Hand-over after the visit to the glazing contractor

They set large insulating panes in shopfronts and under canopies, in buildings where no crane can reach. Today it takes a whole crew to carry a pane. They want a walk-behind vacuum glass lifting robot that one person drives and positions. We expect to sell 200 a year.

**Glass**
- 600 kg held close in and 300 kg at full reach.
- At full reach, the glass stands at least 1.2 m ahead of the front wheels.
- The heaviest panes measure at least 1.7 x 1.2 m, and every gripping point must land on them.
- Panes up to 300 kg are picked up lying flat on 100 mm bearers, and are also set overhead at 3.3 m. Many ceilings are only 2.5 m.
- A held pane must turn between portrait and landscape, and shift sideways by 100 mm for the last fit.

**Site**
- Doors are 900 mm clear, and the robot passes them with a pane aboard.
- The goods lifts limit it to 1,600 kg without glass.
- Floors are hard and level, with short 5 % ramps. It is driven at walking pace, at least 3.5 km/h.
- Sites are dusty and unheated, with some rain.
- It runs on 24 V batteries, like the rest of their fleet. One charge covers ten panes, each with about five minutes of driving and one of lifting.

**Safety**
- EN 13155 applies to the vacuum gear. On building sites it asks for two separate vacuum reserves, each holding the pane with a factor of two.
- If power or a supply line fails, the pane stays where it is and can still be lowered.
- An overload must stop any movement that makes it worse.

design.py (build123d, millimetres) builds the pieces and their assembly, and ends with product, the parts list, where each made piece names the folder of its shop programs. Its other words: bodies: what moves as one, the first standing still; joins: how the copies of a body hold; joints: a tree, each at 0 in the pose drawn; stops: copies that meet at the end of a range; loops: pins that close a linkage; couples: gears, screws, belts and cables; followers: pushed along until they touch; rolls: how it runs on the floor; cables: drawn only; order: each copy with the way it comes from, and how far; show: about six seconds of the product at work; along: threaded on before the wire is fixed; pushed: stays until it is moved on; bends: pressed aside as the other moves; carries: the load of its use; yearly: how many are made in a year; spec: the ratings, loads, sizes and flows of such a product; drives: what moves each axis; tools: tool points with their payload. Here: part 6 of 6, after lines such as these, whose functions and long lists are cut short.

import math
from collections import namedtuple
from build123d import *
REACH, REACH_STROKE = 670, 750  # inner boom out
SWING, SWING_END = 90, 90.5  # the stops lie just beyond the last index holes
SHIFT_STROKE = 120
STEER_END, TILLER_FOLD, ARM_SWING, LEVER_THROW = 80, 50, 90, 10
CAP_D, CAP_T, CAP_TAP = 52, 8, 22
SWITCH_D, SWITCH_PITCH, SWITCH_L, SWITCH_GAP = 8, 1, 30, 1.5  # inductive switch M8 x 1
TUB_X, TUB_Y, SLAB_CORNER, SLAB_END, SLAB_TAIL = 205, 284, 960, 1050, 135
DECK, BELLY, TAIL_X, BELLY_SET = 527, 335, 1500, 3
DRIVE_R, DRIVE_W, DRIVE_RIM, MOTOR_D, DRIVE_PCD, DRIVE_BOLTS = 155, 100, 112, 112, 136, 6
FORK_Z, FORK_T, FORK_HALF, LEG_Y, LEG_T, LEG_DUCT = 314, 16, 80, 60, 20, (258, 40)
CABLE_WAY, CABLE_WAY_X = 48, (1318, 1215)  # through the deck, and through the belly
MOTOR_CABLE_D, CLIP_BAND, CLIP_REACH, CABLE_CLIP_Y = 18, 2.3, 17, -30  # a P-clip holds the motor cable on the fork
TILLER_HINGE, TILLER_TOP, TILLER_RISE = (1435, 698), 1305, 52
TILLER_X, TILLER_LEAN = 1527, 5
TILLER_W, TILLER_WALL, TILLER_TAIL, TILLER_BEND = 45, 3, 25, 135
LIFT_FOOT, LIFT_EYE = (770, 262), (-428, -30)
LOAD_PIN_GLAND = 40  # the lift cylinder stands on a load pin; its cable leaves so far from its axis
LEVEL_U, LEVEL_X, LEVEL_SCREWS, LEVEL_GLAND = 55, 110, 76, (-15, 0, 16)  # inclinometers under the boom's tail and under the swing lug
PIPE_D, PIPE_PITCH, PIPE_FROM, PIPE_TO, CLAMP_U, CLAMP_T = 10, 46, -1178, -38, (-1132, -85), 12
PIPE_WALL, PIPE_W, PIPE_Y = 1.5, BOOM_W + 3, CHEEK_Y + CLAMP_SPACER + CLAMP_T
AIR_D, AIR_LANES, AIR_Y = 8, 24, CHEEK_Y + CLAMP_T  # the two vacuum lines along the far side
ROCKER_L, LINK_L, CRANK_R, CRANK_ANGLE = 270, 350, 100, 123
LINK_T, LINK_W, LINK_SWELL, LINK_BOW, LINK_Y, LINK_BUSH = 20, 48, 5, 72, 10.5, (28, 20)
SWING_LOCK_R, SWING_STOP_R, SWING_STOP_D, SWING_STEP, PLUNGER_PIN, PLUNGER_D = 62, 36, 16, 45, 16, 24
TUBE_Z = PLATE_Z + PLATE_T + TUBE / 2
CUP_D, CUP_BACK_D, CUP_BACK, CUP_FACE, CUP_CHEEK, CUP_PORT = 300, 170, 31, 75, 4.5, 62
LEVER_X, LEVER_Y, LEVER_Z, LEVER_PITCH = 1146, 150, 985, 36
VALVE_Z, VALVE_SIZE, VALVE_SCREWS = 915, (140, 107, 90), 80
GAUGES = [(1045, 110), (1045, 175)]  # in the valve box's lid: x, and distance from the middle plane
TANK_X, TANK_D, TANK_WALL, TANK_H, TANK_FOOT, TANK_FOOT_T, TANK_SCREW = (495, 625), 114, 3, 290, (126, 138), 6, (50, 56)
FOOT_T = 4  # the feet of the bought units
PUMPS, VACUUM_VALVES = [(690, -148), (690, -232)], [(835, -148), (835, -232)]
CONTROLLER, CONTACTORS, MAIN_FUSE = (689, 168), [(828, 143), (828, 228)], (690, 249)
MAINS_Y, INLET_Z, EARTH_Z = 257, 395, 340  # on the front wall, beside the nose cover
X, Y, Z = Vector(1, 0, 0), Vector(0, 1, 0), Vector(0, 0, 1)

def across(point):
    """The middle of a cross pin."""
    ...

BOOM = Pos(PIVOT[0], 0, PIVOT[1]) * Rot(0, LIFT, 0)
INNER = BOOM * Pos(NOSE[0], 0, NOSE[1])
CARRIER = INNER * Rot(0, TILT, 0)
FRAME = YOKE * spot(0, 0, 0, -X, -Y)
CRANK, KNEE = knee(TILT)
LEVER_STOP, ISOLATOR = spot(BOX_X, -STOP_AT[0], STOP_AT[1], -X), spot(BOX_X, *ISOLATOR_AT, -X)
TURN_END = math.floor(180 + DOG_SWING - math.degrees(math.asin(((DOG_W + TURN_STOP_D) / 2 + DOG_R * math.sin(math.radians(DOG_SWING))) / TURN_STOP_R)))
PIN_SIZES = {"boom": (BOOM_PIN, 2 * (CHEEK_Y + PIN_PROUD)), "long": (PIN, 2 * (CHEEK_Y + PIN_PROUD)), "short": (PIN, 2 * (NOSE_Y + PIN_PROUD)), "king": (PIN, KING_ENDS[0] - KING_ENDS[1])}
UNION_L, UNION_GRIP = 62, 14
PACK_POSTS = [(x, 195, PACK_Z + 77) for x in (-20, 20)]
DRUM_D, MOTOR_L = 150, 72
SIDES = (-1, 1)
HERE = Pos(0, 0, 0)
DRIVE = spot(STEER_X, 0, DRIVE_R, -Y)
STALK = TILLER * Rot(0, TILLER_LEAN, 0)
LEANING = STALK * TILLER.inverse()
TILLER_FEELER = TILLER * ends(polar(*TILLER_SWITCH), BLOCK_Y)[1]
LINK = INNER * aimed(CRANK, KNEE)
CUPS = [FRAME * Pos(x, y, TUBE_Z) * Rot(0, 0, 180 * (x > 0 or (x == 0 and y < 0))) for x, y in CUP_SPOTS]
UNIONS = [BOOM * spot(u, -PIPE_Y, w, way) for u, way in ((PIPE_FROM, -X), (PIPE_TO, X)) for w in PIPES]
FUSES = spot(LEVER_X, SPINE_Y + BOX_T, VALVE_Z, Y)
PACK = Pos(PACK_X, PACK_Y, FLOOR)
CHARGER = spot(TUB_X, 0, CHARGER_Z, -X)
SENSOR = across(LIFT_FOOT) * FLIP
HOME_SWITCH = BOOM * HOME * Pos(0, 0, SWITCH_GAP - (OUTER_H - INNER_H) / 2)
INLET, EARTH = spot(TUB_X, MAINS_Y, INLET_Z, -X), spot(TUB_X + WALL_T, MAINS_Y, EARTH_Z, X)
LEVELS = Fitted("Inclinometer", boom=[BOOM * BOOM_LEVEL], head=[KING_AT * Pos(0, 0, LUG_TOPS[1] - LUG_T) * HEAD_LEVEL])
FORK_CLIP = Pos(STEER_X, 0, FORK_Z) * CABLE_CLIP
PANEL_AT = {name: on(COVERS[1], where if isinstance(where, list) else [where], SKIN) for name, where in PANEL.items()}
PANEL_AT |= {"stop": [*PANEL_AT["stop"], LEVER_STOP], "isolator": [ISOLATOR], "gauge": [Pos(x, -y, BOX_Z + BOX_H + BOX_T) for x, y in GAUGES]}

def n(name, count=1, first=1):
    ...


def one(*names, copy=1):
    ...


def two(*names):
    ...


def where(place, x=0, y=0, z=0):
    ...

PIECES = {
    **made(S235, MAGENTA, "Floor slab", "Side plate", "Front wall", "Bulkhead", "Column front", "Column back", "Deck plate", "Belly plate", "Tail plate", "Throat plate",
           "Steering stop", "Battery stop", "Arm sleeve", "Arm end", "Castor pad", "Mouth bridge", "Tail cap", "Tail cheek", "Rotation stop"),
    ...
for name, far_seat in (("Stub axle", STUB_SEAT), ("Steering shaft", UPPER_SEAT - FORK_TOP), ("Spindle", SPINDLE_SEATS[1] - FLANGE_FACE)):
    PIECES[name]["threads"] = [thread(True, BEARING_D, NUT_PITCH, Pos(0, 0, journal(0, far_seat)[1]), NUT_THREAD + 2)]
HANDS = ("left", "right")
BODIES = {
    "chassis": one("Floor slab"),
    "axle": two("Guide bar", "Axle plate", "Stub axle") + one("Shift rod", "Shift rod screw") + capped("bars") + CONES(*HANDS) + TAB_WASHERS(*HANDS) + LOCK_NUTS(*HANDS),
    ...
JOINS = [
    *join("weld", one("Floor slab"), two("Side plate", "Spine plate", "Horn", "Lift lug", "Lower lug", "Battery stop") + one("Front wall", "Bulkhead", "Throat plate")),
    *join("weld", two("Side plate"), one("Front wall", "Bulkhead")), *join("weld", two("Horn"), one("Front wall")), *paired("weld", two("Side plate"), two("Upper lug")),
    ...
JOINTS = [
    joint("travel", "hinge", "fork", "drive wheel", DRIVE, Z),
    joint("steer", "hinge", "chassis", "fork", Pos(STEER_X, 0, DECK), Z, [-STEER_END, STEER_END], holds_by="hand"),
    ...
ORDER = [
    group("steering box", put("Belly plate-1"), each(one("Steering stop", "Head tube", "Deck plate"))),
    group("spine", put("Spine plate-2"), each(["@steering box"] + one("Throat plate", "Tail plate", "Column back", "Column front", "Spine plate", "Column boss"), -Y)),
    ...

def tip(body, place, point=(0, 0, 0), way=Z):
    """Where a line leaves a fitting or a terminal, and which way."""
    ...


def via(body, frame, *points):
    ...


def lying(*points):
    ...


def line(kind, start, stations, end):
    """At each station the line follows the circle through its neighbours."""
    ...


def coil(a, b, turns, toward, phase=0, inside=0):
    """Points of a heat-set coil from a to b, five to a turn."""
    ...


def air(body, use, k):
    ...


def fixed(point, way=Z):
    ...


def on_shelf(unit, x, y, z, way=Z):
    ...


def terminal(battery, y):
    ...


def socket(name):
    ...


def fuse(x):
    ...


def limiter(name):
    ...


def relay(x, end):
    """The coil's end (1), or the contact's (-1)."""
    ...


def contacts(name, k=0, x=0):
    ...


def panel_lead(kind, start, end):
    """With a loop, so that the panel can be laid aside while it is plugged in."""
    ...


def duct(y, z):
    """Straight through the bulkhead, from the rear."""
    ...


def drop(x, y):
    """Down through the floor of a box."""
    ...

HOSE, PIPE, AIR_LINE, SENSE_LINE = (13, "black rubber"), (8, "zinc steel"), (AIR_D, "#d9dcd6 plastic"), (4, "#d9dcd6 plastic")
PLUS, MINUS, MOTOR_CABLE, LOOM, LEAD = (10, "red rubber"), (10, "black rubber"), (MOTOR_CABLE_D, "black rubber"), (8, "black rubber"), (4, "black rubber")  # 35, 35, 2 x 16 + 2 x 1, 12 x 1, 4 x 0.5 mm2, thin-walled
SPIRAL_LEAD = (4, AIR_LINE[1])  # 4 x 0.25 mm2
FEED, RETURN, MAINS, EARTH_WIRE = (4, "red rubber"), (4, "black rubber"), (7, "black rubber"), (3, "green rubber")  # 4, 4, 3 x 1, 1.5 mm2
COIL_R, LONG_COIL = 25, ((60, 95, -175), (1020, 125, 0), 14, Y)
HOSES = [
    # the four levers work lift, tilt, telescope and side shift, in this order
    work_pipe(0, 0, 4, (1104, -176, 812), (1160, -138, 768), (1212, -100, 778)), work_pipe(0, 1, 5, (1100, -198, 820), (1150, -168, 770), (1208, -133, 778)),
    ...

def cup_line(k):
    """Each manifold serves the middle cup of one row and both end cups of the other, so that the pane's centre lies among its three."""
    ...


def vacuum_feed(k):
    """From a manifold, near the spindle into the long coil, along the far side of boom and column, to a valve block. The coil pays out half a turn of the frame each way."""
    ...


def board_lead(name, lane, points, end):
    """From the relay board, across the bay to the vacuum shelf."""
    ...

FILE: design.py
VACUUM_LINES = [
    *[cup_line(k) for k in range(len(CUPS))], vacuum_feed(0), vacuum_feed(1),
    # pump to valve block to reservoir, and the cups' side of each valve block to its switch and its gauge
    *[line(AIR_LINE, on_shelf(pump, 40, -16, 108), lying((pump[0] + 75, pump[1] - 16, 580), (valve[0] - 20, valve[1] - 16, 565)), on_shelf(valve, 0, -16, 89)) for pump, valve in zip(PUMPS, VACUUM_VALVES)],
    *[line(AIR_LINE, air("chassis", "tanks", 1 - k), lying((x + 15, -75, 525), (x + 70, valve[1] + 40, 535 + 20 * k), (valve[0] - 60, valve[1] + 40, 545)), on_shelf(valve, -17, 8, 34))
      for k, (x, valve) in enumerate(zip(TANK_X[::-1], VACUUM_VALVES))],
    *[line(SENSE_LINE, contacts("vacuum", k, -5), lying((1152 - 60 * k, 160, 925), (1150 - 60 * k, 135, 985), (1148 - 60 * k, 115, 925), (1144 - 60 * k, 135, 810)) + drop(1140 - 60 * k, 150) + duct(124 + 8 * k, 642) + lying((925, 40, 675 + 6 * k), (910, valve[1] + 40, 620)), on_shelf(valve, 18, 18, 34))
      for k, valve in enumerate(VACUUM_VALVES)],
    *[line(SENSE_LINE, contacts("gauge", k), lying((x, -y, 880), (1075, -135 - 20 * k, 775)) + drop(1082, -140 - 20 * k) + lying((1050, -192 - 7 * k, 660)) + duct(-195 - 7 * k, 622)
           + lying((905, valve[1] - 15, 590)), on_shelf(valve, 19, -14, 34)) for k, ((x, y), valve) in enumerate(zip(GAUGES, VACUUM_VALVES))],
]

# Mains 230 V, 2.5 A: inlet -> charger; the inlet's earth has its own screw in the chassis. The charger's 15 A pass a 20 A fuse.
# Rail 24 V: two 12 V 120 Ah batteries in series -> 200 A fuse -> the isolator's first pole; and -> 30 A fuse -> its second pole -> fuse block.
#   No current returns through the chassis.
#   Switched rail, 35 mm2: main contactor -> traction controller (200 A; drive motor 65 A rated and 186 A at its peak torque, brake 1.5 A, by the motor cable)
#                                         -> pump contactor -> pump motor (110 A).
#     The pump contactor's coil also feeds the controller's inhibit input, so the two motors never run together: 186 A at most.
#   Control rail, 10 A fuse: key switch -> both emergency stops -> coil of the main contactor, and the controller's enable, so either stop
#     cuts both motors and closes the brake; on from there by the valve's spool switches to the pump contactor's coil (0.6 A), in three ways:
#       any spool -> the load limiter's contact;  retract, the other spools centred -> direct;  lower, the others centred -> the home relay's contact.
#     The leads of valve, limiter and relay meet at the coil's plug. Without power, a screw on each holding valve lets the load down.
#   The control rail also feeds the load limiter (3 W), and by it the load sensor, both inclinometers and the home switch, each by its own lead.
#     The home switch feels the telescope in (gap 1.7 under load, 3.2 assured), and drives the home relay's coil (40 mA) and the limiter's input.
#     The load sensor is the lift cylinder's foot pin, so it feels no seal friction, no pilot pressure, and no oil trapped at the stroke's end.
#     From its force and the slopes of boom and head the limiter works out the load, and opens after 0.5 s at 110 % of the rating: with the telescope in
#     at 660 kg (level and upright 38.8 kN), and otherwise at the moment of 330 kg right out (31.7 kN; the machine tips at 500 kg).
#     The rear wheel then keeps 195 kg or more. A pane swung to the side lies nearer than the limiter reckons: level, it opens at 745 and 360 kg.
#     It closes again under 105 %, and is open if a sensor or its own supply fails.
#     Throttle, buttons and the tiller's switch reach the controller's signal socket by their cables and the control loom; with the tiller upright the drive is off and braked.
#   Two vacuum rails, a 5 A fuse each, live with a stop pressed: each feeds its own half of the relay board, and by that one pump (2.5 A),
#     release valve (0.2 A) and vacuum switch; buttons, alarm and battery meter by their leads. Both release buttons, held together for
#     2.6 s, run one timer for both halves, which latch together or not at all: cups vented and pumps off, until the grip button is pressed.
#     Every cup is open to its circuit's switch and gauge, so one that doesn't seal shows there. A pump stops at -80 kPa and starts at -75.
#     The alarm sounds at -70, and a horn on a 9 V cell sounds if either rail fails with the key on; the gauges need no power.
#     At -70 kPa six cups hold 11.8 kN in shear. The three of one circuit hold 600 kg for setting it down (1.0 times upright, 1.3 flat), and 300 kg twice.
#   There are no encoders and no fans.
MAIN, PUMP_SWITCH = CONTACTORS[1], CONTACTORS[0]
B_PLUS, B_MINUS, MOTOR_POST = [on_shelf(CONTROLLER, x, 35, 54) for x in (48, -48, 0)]
WIRES = [
    line(MINUS, terminal(0, 50), lying((520, -110, 530), (535, 0, 560), (520, 110, 530)), terminal(1, -50)),
    line(PLUS, terminal(1, 50), lying((535, 245, 515), (615, 249, 535)), on_shelf(MAIN_FUSE, -32, 0, 38)),
    line(PLUS, contacts("isolator", 0, 5), lying((1100, 165, 795)) + drop(1102, 178) + lying((1060, 194, 660)) + duct(200, 632) + lying((850, 225, 630), (750, 245, 570)), on_shelf(MAIN_FUSE, 32, 0, 38)),
    line(PLUS, contacts("isolator", 0, -5), lying((1112, 150, 795)) + drop(1118, 165) + lying((1075, 190, 640)) + duct(200, 604) + lying((885, 215, 595)), on_shelf(MAIN, 18, 0, 94)),
    line(PLUS, on_shelf(MAIN, -18, 0, 94), lying((775, 216, 568)), B_PLUS),
    line(PLUS, on_shelf(MAIN, -18, 0, 94), lying((828, 186, 580)), on_shelf(PUMP_SWITCH, 18, 0, 94)),
    line(PLUS, on_shelf(PUMP_SWITCH, -18, 0, 94), lying((760, 135, 580), (580, 150, 560), (400, 190, 470)), tip("chassis", PACK, PACK_POSTS[1])),
    line(MINUS, tip("chassis", PACK, PACK_POSTS[0]), lying((330, 160, 450), (410, 0, 475), (440, -160, 480), (480, -232, 495)), terminal(0, -50)),
    line(MINUS, B_MINUS, lying((610, 160, 545), (565, 0, 585), (545, -190, 545), (515, -238, 500)), terminal(0, -50)),
    line(MOTOR_CABLE, MOTOR_POST, lying((720, 195, 580), (830, 175, 612)) + duct(172, 604)[::-1] + lying((1130, 130, 625), (1255, 50, 625), (CABLE_WAY_X[0] + 4, 8, DECK), (1268, 8, 435), (CABLE_WAY_X[1], 8, BELLY))
         + lying((1172, 60, 275), (1190, 178, 250), (1290, 186, 265)) + via("fork", HERE, (1312, 70, 292)) + via("fork", FORK_CLIP, *[(-CLIP_REACH, y, MOTOR_CABLE_D / 2 + CLIP_BAND) for y in (12, 0, -12)])
         + via("fork", HERE, (1316, -108, 268)), tip("fork", DRIVE * Rot(0, 0, 135), (MOTOR_D / 2, 0, LEG_Y + MOTOR_L - 25), X)),
    line(LOOM, fuse(-20), lying((1175, 140, 880), (1180, 170, 790)) + drop(1182, 172) + lying((1235, 130, 670), (1320, 45, 660)) + via("fork", HERE, (1375, 0, 665))
         + via("tiller", STALK * Rot(0, -TILLER_RISE, 0), (-TILLER_TAIL, 0, 14), (10, 0, 14), (70, 0, 4)) + via("tiller", LEANING, (TILLER_X - 6, 0, 865), (TILLER_X - 8, 0, 1000)),
         tip("tiller", LEANING, (TILLER_X - 10, 0, TILLER_TOP), -Z)),
    line(LEAD, tip("fork", TILLER_FEELER, (0, 0, SWITCH_L)), via("fork", HERE, (1440, 78, 676), (1385, 25, 672)) + lying((1320, 58, 668), (1235, 142, 678)) + drop(1172, 178) + lying((1168, 170, 790), (1160, 140, 880)), fuse(-20)),
    line(LEAD, tip("boom", HOME_SWITCH, (0, 0, SWITCH_L)), via("boom", BOOM, (118, 12, 50), (168, 58, 18)) + lying((1318, 82, 930), (1305, 85, 725), (1225, 112, 682)) + drop(1178, 125)
         + lying((1140, 125, 850), (1085, 122, 915)), relay(8, 1)),
    line(LEAD, relay(-8, 1), lying((1062, 120, 944), (1110, 150, 965), (1160, 130, 985)), limiter("home")),
    line(LEAD, fuse(-7), lying((1142, 122, 925), (1160, 128, 952)), limiter("supply")),
    line(LEAD, tip("boom", LEVELS.places[0], LEVEL_GLAND), via("boom", BOOM, (75, 22, 58), (120, 32, 36), (166, 52, 10)) + lying((1318, 74, 930), (1305, 77, 720), (1228, 102, 686)) + drop(1188, 116)
         + lying((1198, 128, 870), (1204, 130, 935)), limiter("boom")),
    # the head's lead is tied along the inside of a vacuum coil, and beside its line on the boom
    line(SPIRAL_LEAD, tip("carrier", LEVELS.places[1], LEVEL_GLAND), via("carrier", CARRIER, (-128, 22, -112), (-135, 68, -122)) + via("inner boom", INNER, *coil(*LONG_COIL, 180, 6))
         + via("boom", BOOM, (-1235, 102, PIPE_W - 46), *[(u + end, AIR_Y, PIPE_W - 27) for u in CLAMP_U for end in (-40, 40)], (96, 98, PIPE_W - 70), (175, 106, 25))
         + lying((1316, 110, 930), (1305, 112, 722), (1230, 128, 688)) + drop(1188, 138) + lying((1206, 142, 870), (1212, 138, 965)), limiter("head")),
    *[line(LEAD, start, lying(*way) + drop(x, 132) + lying((x - 50, y, 655)) + duct(y, 616) + lying((905, y, 560), (888, 140, 485)), on_shelf(PUMP_SWITCH, 26, 0, 25, X))
      for start, way, x, y in ((limiter("coil"), [(1183, 140, 968), (1168, 142, 870)], 1160, 150), (relay(0, -1), [(1068, 130, 982), (1074, 135, 900), (1100, 128, 810)], 1128, 142))],
    line(LOOM, fuse(-7), lying((1150, 135, 880), (1125, 160, 790)) + drop(1115, 165) + lying((1080, 160, 660)) + duct(150, 636) + lying((860, 110, 620), (740, 110, 580)), on_shelf(CONTROLLER, 0, -35, 52)),
    *[line(LEAD, on_shelf(CONTROLLER, 14, -35, 52), lying((720, 133, 520), (765, unit[1], 500)), on_shelf(unit, -26, 0, 25, -X)) for unit in CONTACTORS],
    line(LEAD, fixed((1165, -105, VALVE_Z - VALVE_SIZE[2] / 2), -Z), drop(1160, -125) + lying((1110, -160, 660)) + duct(-165, 636) + lying((925, -100, 640), (915, 40, 600), (890, 135, 490)), on_shelf(PUMP_SWITCH, 26, 0, 25, X)),
    line(LEAD, contacts("stop", 1), lying((1074, -194, 912), (1068, -190, 800)) + drop(1080, -175) + lying((1045, -182, 665)) + duct(-185, 638) + lying((925, -110, 655), (915, 60, 615), (895, 215, 500)), on_shelf(MAIN, 26, 0, 25, X)),
    line(LEAD, tip("chassis", SENSOR, (LOAD_PIN_GLAND, 0, -(PIN_SIZES["short"][1] + CAP_T) / 2), X), lying((870, 70, 290), (905, 85, 420), (918, 120, 565)) + duct(134, 616)[::-1]
         + lying((1100, 134, 655)) + drop(1150, 122) + lying((1176, 126, 870), (1184, 130, 935)), limiter("pin")),
    *[line(kind, tip("chassis", CHARGER, (s * 90, 30, 30), X * s), lying((178, s * 130, 395), (TUB_X + 5, s * 150, 427), (350, s * 190, 470), *way), end)
      for s, kind, way, end in ((-1, RETURN, [(480, -240, 475)], terminal(0, -50)), (1, FEED, [(520, 222, 535), (655, 238, 555)], on_shelf(MAIN_FUSE, 0, -8, 38)))],
    line(MAINS, tip("chassis", INLET, (0, 0, -42), -Z), lying((290, 212, 398), (250, 166, 400), (TUB_X, 162, 400), (166, 135, 400)), tip("chassis", CHARGER, (90, -35, 45), X)),
    line(EARTH_WIRE, tip("chassis", INLET, (0, 7, -42), -Z), lying((262, MAINS_Y + 4, 372)), tip("chassis", EARTH, (0, 17, FOOT_T))),
    line(FEED, tip("chassis", ISOLATOR, (0, -7, -42), -Z), lying((1085, 160, 795)) + drop(1088, 165) + lying((1050, 182, 665)) + duct(186, 642) + lying((850, 215, 645), (720, 255, 560)), on_shelf(MAIN_FUSE, 0, 8, 38)),
    line(FEED, tip("chassis", ISOLATOR, (0, 7, -42), -Z), lying((1095, 145, 865), (1120, 125, 905)), fuse(-20)),
    line(RETURN, tip("chassis", FUSES, (0, -13, 22)), lying((1140, 150, 870), (1128, 180, 790)) + drop(1125, 178) + lying((1085, 178, 660)) + duct(176, 636) + lying((850, 185, 640), (680, 200, 590)), B_MINUS),
    *[line(LEAD, socket(f"supply {k}"), lying((x, 105, 892), (x / 2 + LEVER_X / 2 + 5, 125, 905)), fuse(13 * k - 6)) for k in (1, 2) for x in [socket(f"supply {k}")[1].X]],
    *[panel_lead(LEAD, contacts(name, 0, -5), fuse(-7)) for name in ("stop", "key")],
    *[panel_lead(LEAD, contacts(name, k, 5), socket(f"{name} {k + 1}")) for name in ("vacuum", "release", "grip", "key", "volts", "alarm") for k in range(len(PANEL_AT[name]))],
    *[board_lead(f"pump {k + 1}", k, [(895, y + 46, 545), (860, y + 42, 535), (805, y + 40, 505)], on_shelf((x, y), 63, 0, 40, X)) for k, (x, y) in enumerate(PUMPS)],
    *[board_lead(f"valve {k + 1}", k + 2, [(895, y + 45, 520)], on_shelf((x, y), 13, 17, 60, X)) for k, (x, y) in enumerate(VACUUM_VALVES)],
]
CABLES = HOSES + VACUUM_LINES + WIRES

product = {
    "name": "Vacuum glazing robot, 600 kg",
    "yearly": 200,
    "pieces": PIECES,
    "bodies": BODIES,
    "joins": JOINS,
    "joints": JOINTS,
    "loops": [
        {"between": ["lift rod", "boom"], "at": where(BOOM * across(LIFT_EYE)), "axis": [0, 1, 0]},
        *[{"between": [f"{which} link", "rocker"], "at": where(LINK, LINK_L, s * (LINK_Y + LINK_T / 2)), "axis": [0, 1, 0]} for which, s in zip(("near", "far"), SIDES)],
        {"between": ["tilt rod", "rocker"], "at": where(INNER * across(KNEE)), "axis": [0, 1, 0]},
    ],
    "couples": [{"follows": "roller", "drive": "telescope", "between": ["Roller-1", "Inner boom-1"], "friction": True}],
    "followers": [{"joint": "stop dog", "between": ["Stop dog-1", "Rotation stop-1"], "pushed": True}],
    "bends": [one("Lock clip", "Lock pin", copy=k) for k in (1, 2)],
    "stops": [
        *[{"joint": "steer", "at": s * STEER_END, "between": ["Fork top-1", "Steering stop-1"]} for s in SIDES],
        *[{"joint": "tiller", "at": at, "between": ["Tiller tube-1", pin]} for at, pin in zip((0, TILLER_FOLD), two("Tiller stop"))],
        *[{"joint": "swing", "at": s * SWING_END - SWING, "between": ["Swing stop-1", "Index lug-1"]} for s in SIDES],
        *[{"joint": "rotation", "at": s * TURN_END, "between": ["Stop dog-1", pin]} for s, pin in zip(SIDES, two("Dog stop"))],
        *[{"joint": "side shift", "at": s * SHIFT_STROKE / 2, "between": ["Shift rod-1", "Shift barrel-1"]} for s in SIDES],
        *[{"joint": "telescope", "at": at - REACH, "between": ["Telescope rod-1", "Telescope barrel-1"]} for at in (0, REACH_STROKE)],
        *[{"joint": f"{hand} stabiliser", "at": ARM_SWING, "between": one("Stabiliser arm", "Arm stop", copy=k)} for k, hand in enumerate(HANDS, 1)],
    ],
    # Rated at 160 bar and peak at the relief valve's 200, with 4.4 l/min. Lift and telescope push, tilt and side shift pull.
    # As drawn the lift cylinder has an arm of 429. The tilt is rated with an arm of 75, which it has or passes from -65 to 69 degrees;
    # the arm is 30 and 68 at the ends, where the load's own is short too: 600 kg asks 160 bar at most, at any lift.
    # Of the lift, 600 kg asks 126 bar at most; the load limiter stops it at 660 kg.
    # The brake of a cylinder is its holding valve, and of the side shift its shut spool
    "drives": [
        {"joint": "travel", "by": ["Drive gear case-1", "Drive hub-1"], "rated": 140, "peak": 400, "speed": 420, "brake": True},
        {"joint": "side shift", "by": ["Shift barrel-1", "Shift rod-1"], "rated": 12000, "peak": 15300, "speed": 20, "brake": True},
        {"joint": "lift", "by": ["Lift barrel-1", "Lift rod-1"], "rated": 21400, "peak": 26700, "speed": 3.1, "brake": True},
        {"joint": "telescope", "by": ["Telescope barrel-1", "Telescope rod-1"], "rated": 20000, "peak": 25000, "speed": 58, "brake": True},
        {"joint": "tilt", "by": ["Tilt barrel-1", "Tilt rod-1"], "rated": 4800, "peak": 6000, "speed": 8, "brake": True},
    ],
    "tools": [{"on": "Centre plate-1", "at": where(FRAME, z=TUBE_Z + CUP_FACE), "payload_kg": 600}],  # with the boom in; 300 kg with it out
    # Unloaded and level, or with a full load carried low, it stands at 15 degrees; a full load raised high needs the stabilisers.
    "rolls": {"along": [-1, 0, 0], "wheels": [["travel", "Drive tyre-1"], ["left wheel", "Tyre-1"], ["right wheel", "Tyre-2"]], "driven_by": "travel"},
    "cables": CABLES,
    "order": ORDER,
    "show": [
        {"move": {"swing lock": PLUNGER_PIN, "turn lock": PLUNGER_PIN, "tiller": 35}, "seconds": 0.4},
        {"move": {"swing": -SWING, "travel": 200}, "seconds": 0.8},
        {"move": {"swing lock": 0, "telescope": -450, "lever 3": -LEVER_THROW}, "seconds": 0.7},
        {"move": {"tilt": -68, "lift": -20, "telescope": 0, "lever 3": 0, "lever 1": -LEVER_THROW}, "seconds": 1.1},
        {"move": {"tilt": -35, "lift": 35, "telescope": 60, "rotation": 90, "lever 1": LEVER_THROW}, "seconds": 1.7},
        {"move": {"turn lock": 0, "side shift": 55, "steer": 25}, "seconds": 0.7},
        {"move": {"tilt": 33, "lift": 54, "lever 1": 0}, "seconds": 1.2},
    ],
    "carries": [{"on": n("Cup back", 6), "newtons": 2943}],  # 300 kg with the boom out
    "spec": {
        "grams": 1400000, "volts": 24, "watts": 3200, "size": [None, 810, None],
        "flows": [{"of": "oil", "bar": 200, "in": where(UNIONS[k + 2], z=UNION_L - UNION_GRIP - 4), "out": where(UNIONS[k], z=UNION_L - UNION_GRIP - 4), "bore": 5} for k in (0, 1)],
    },
}
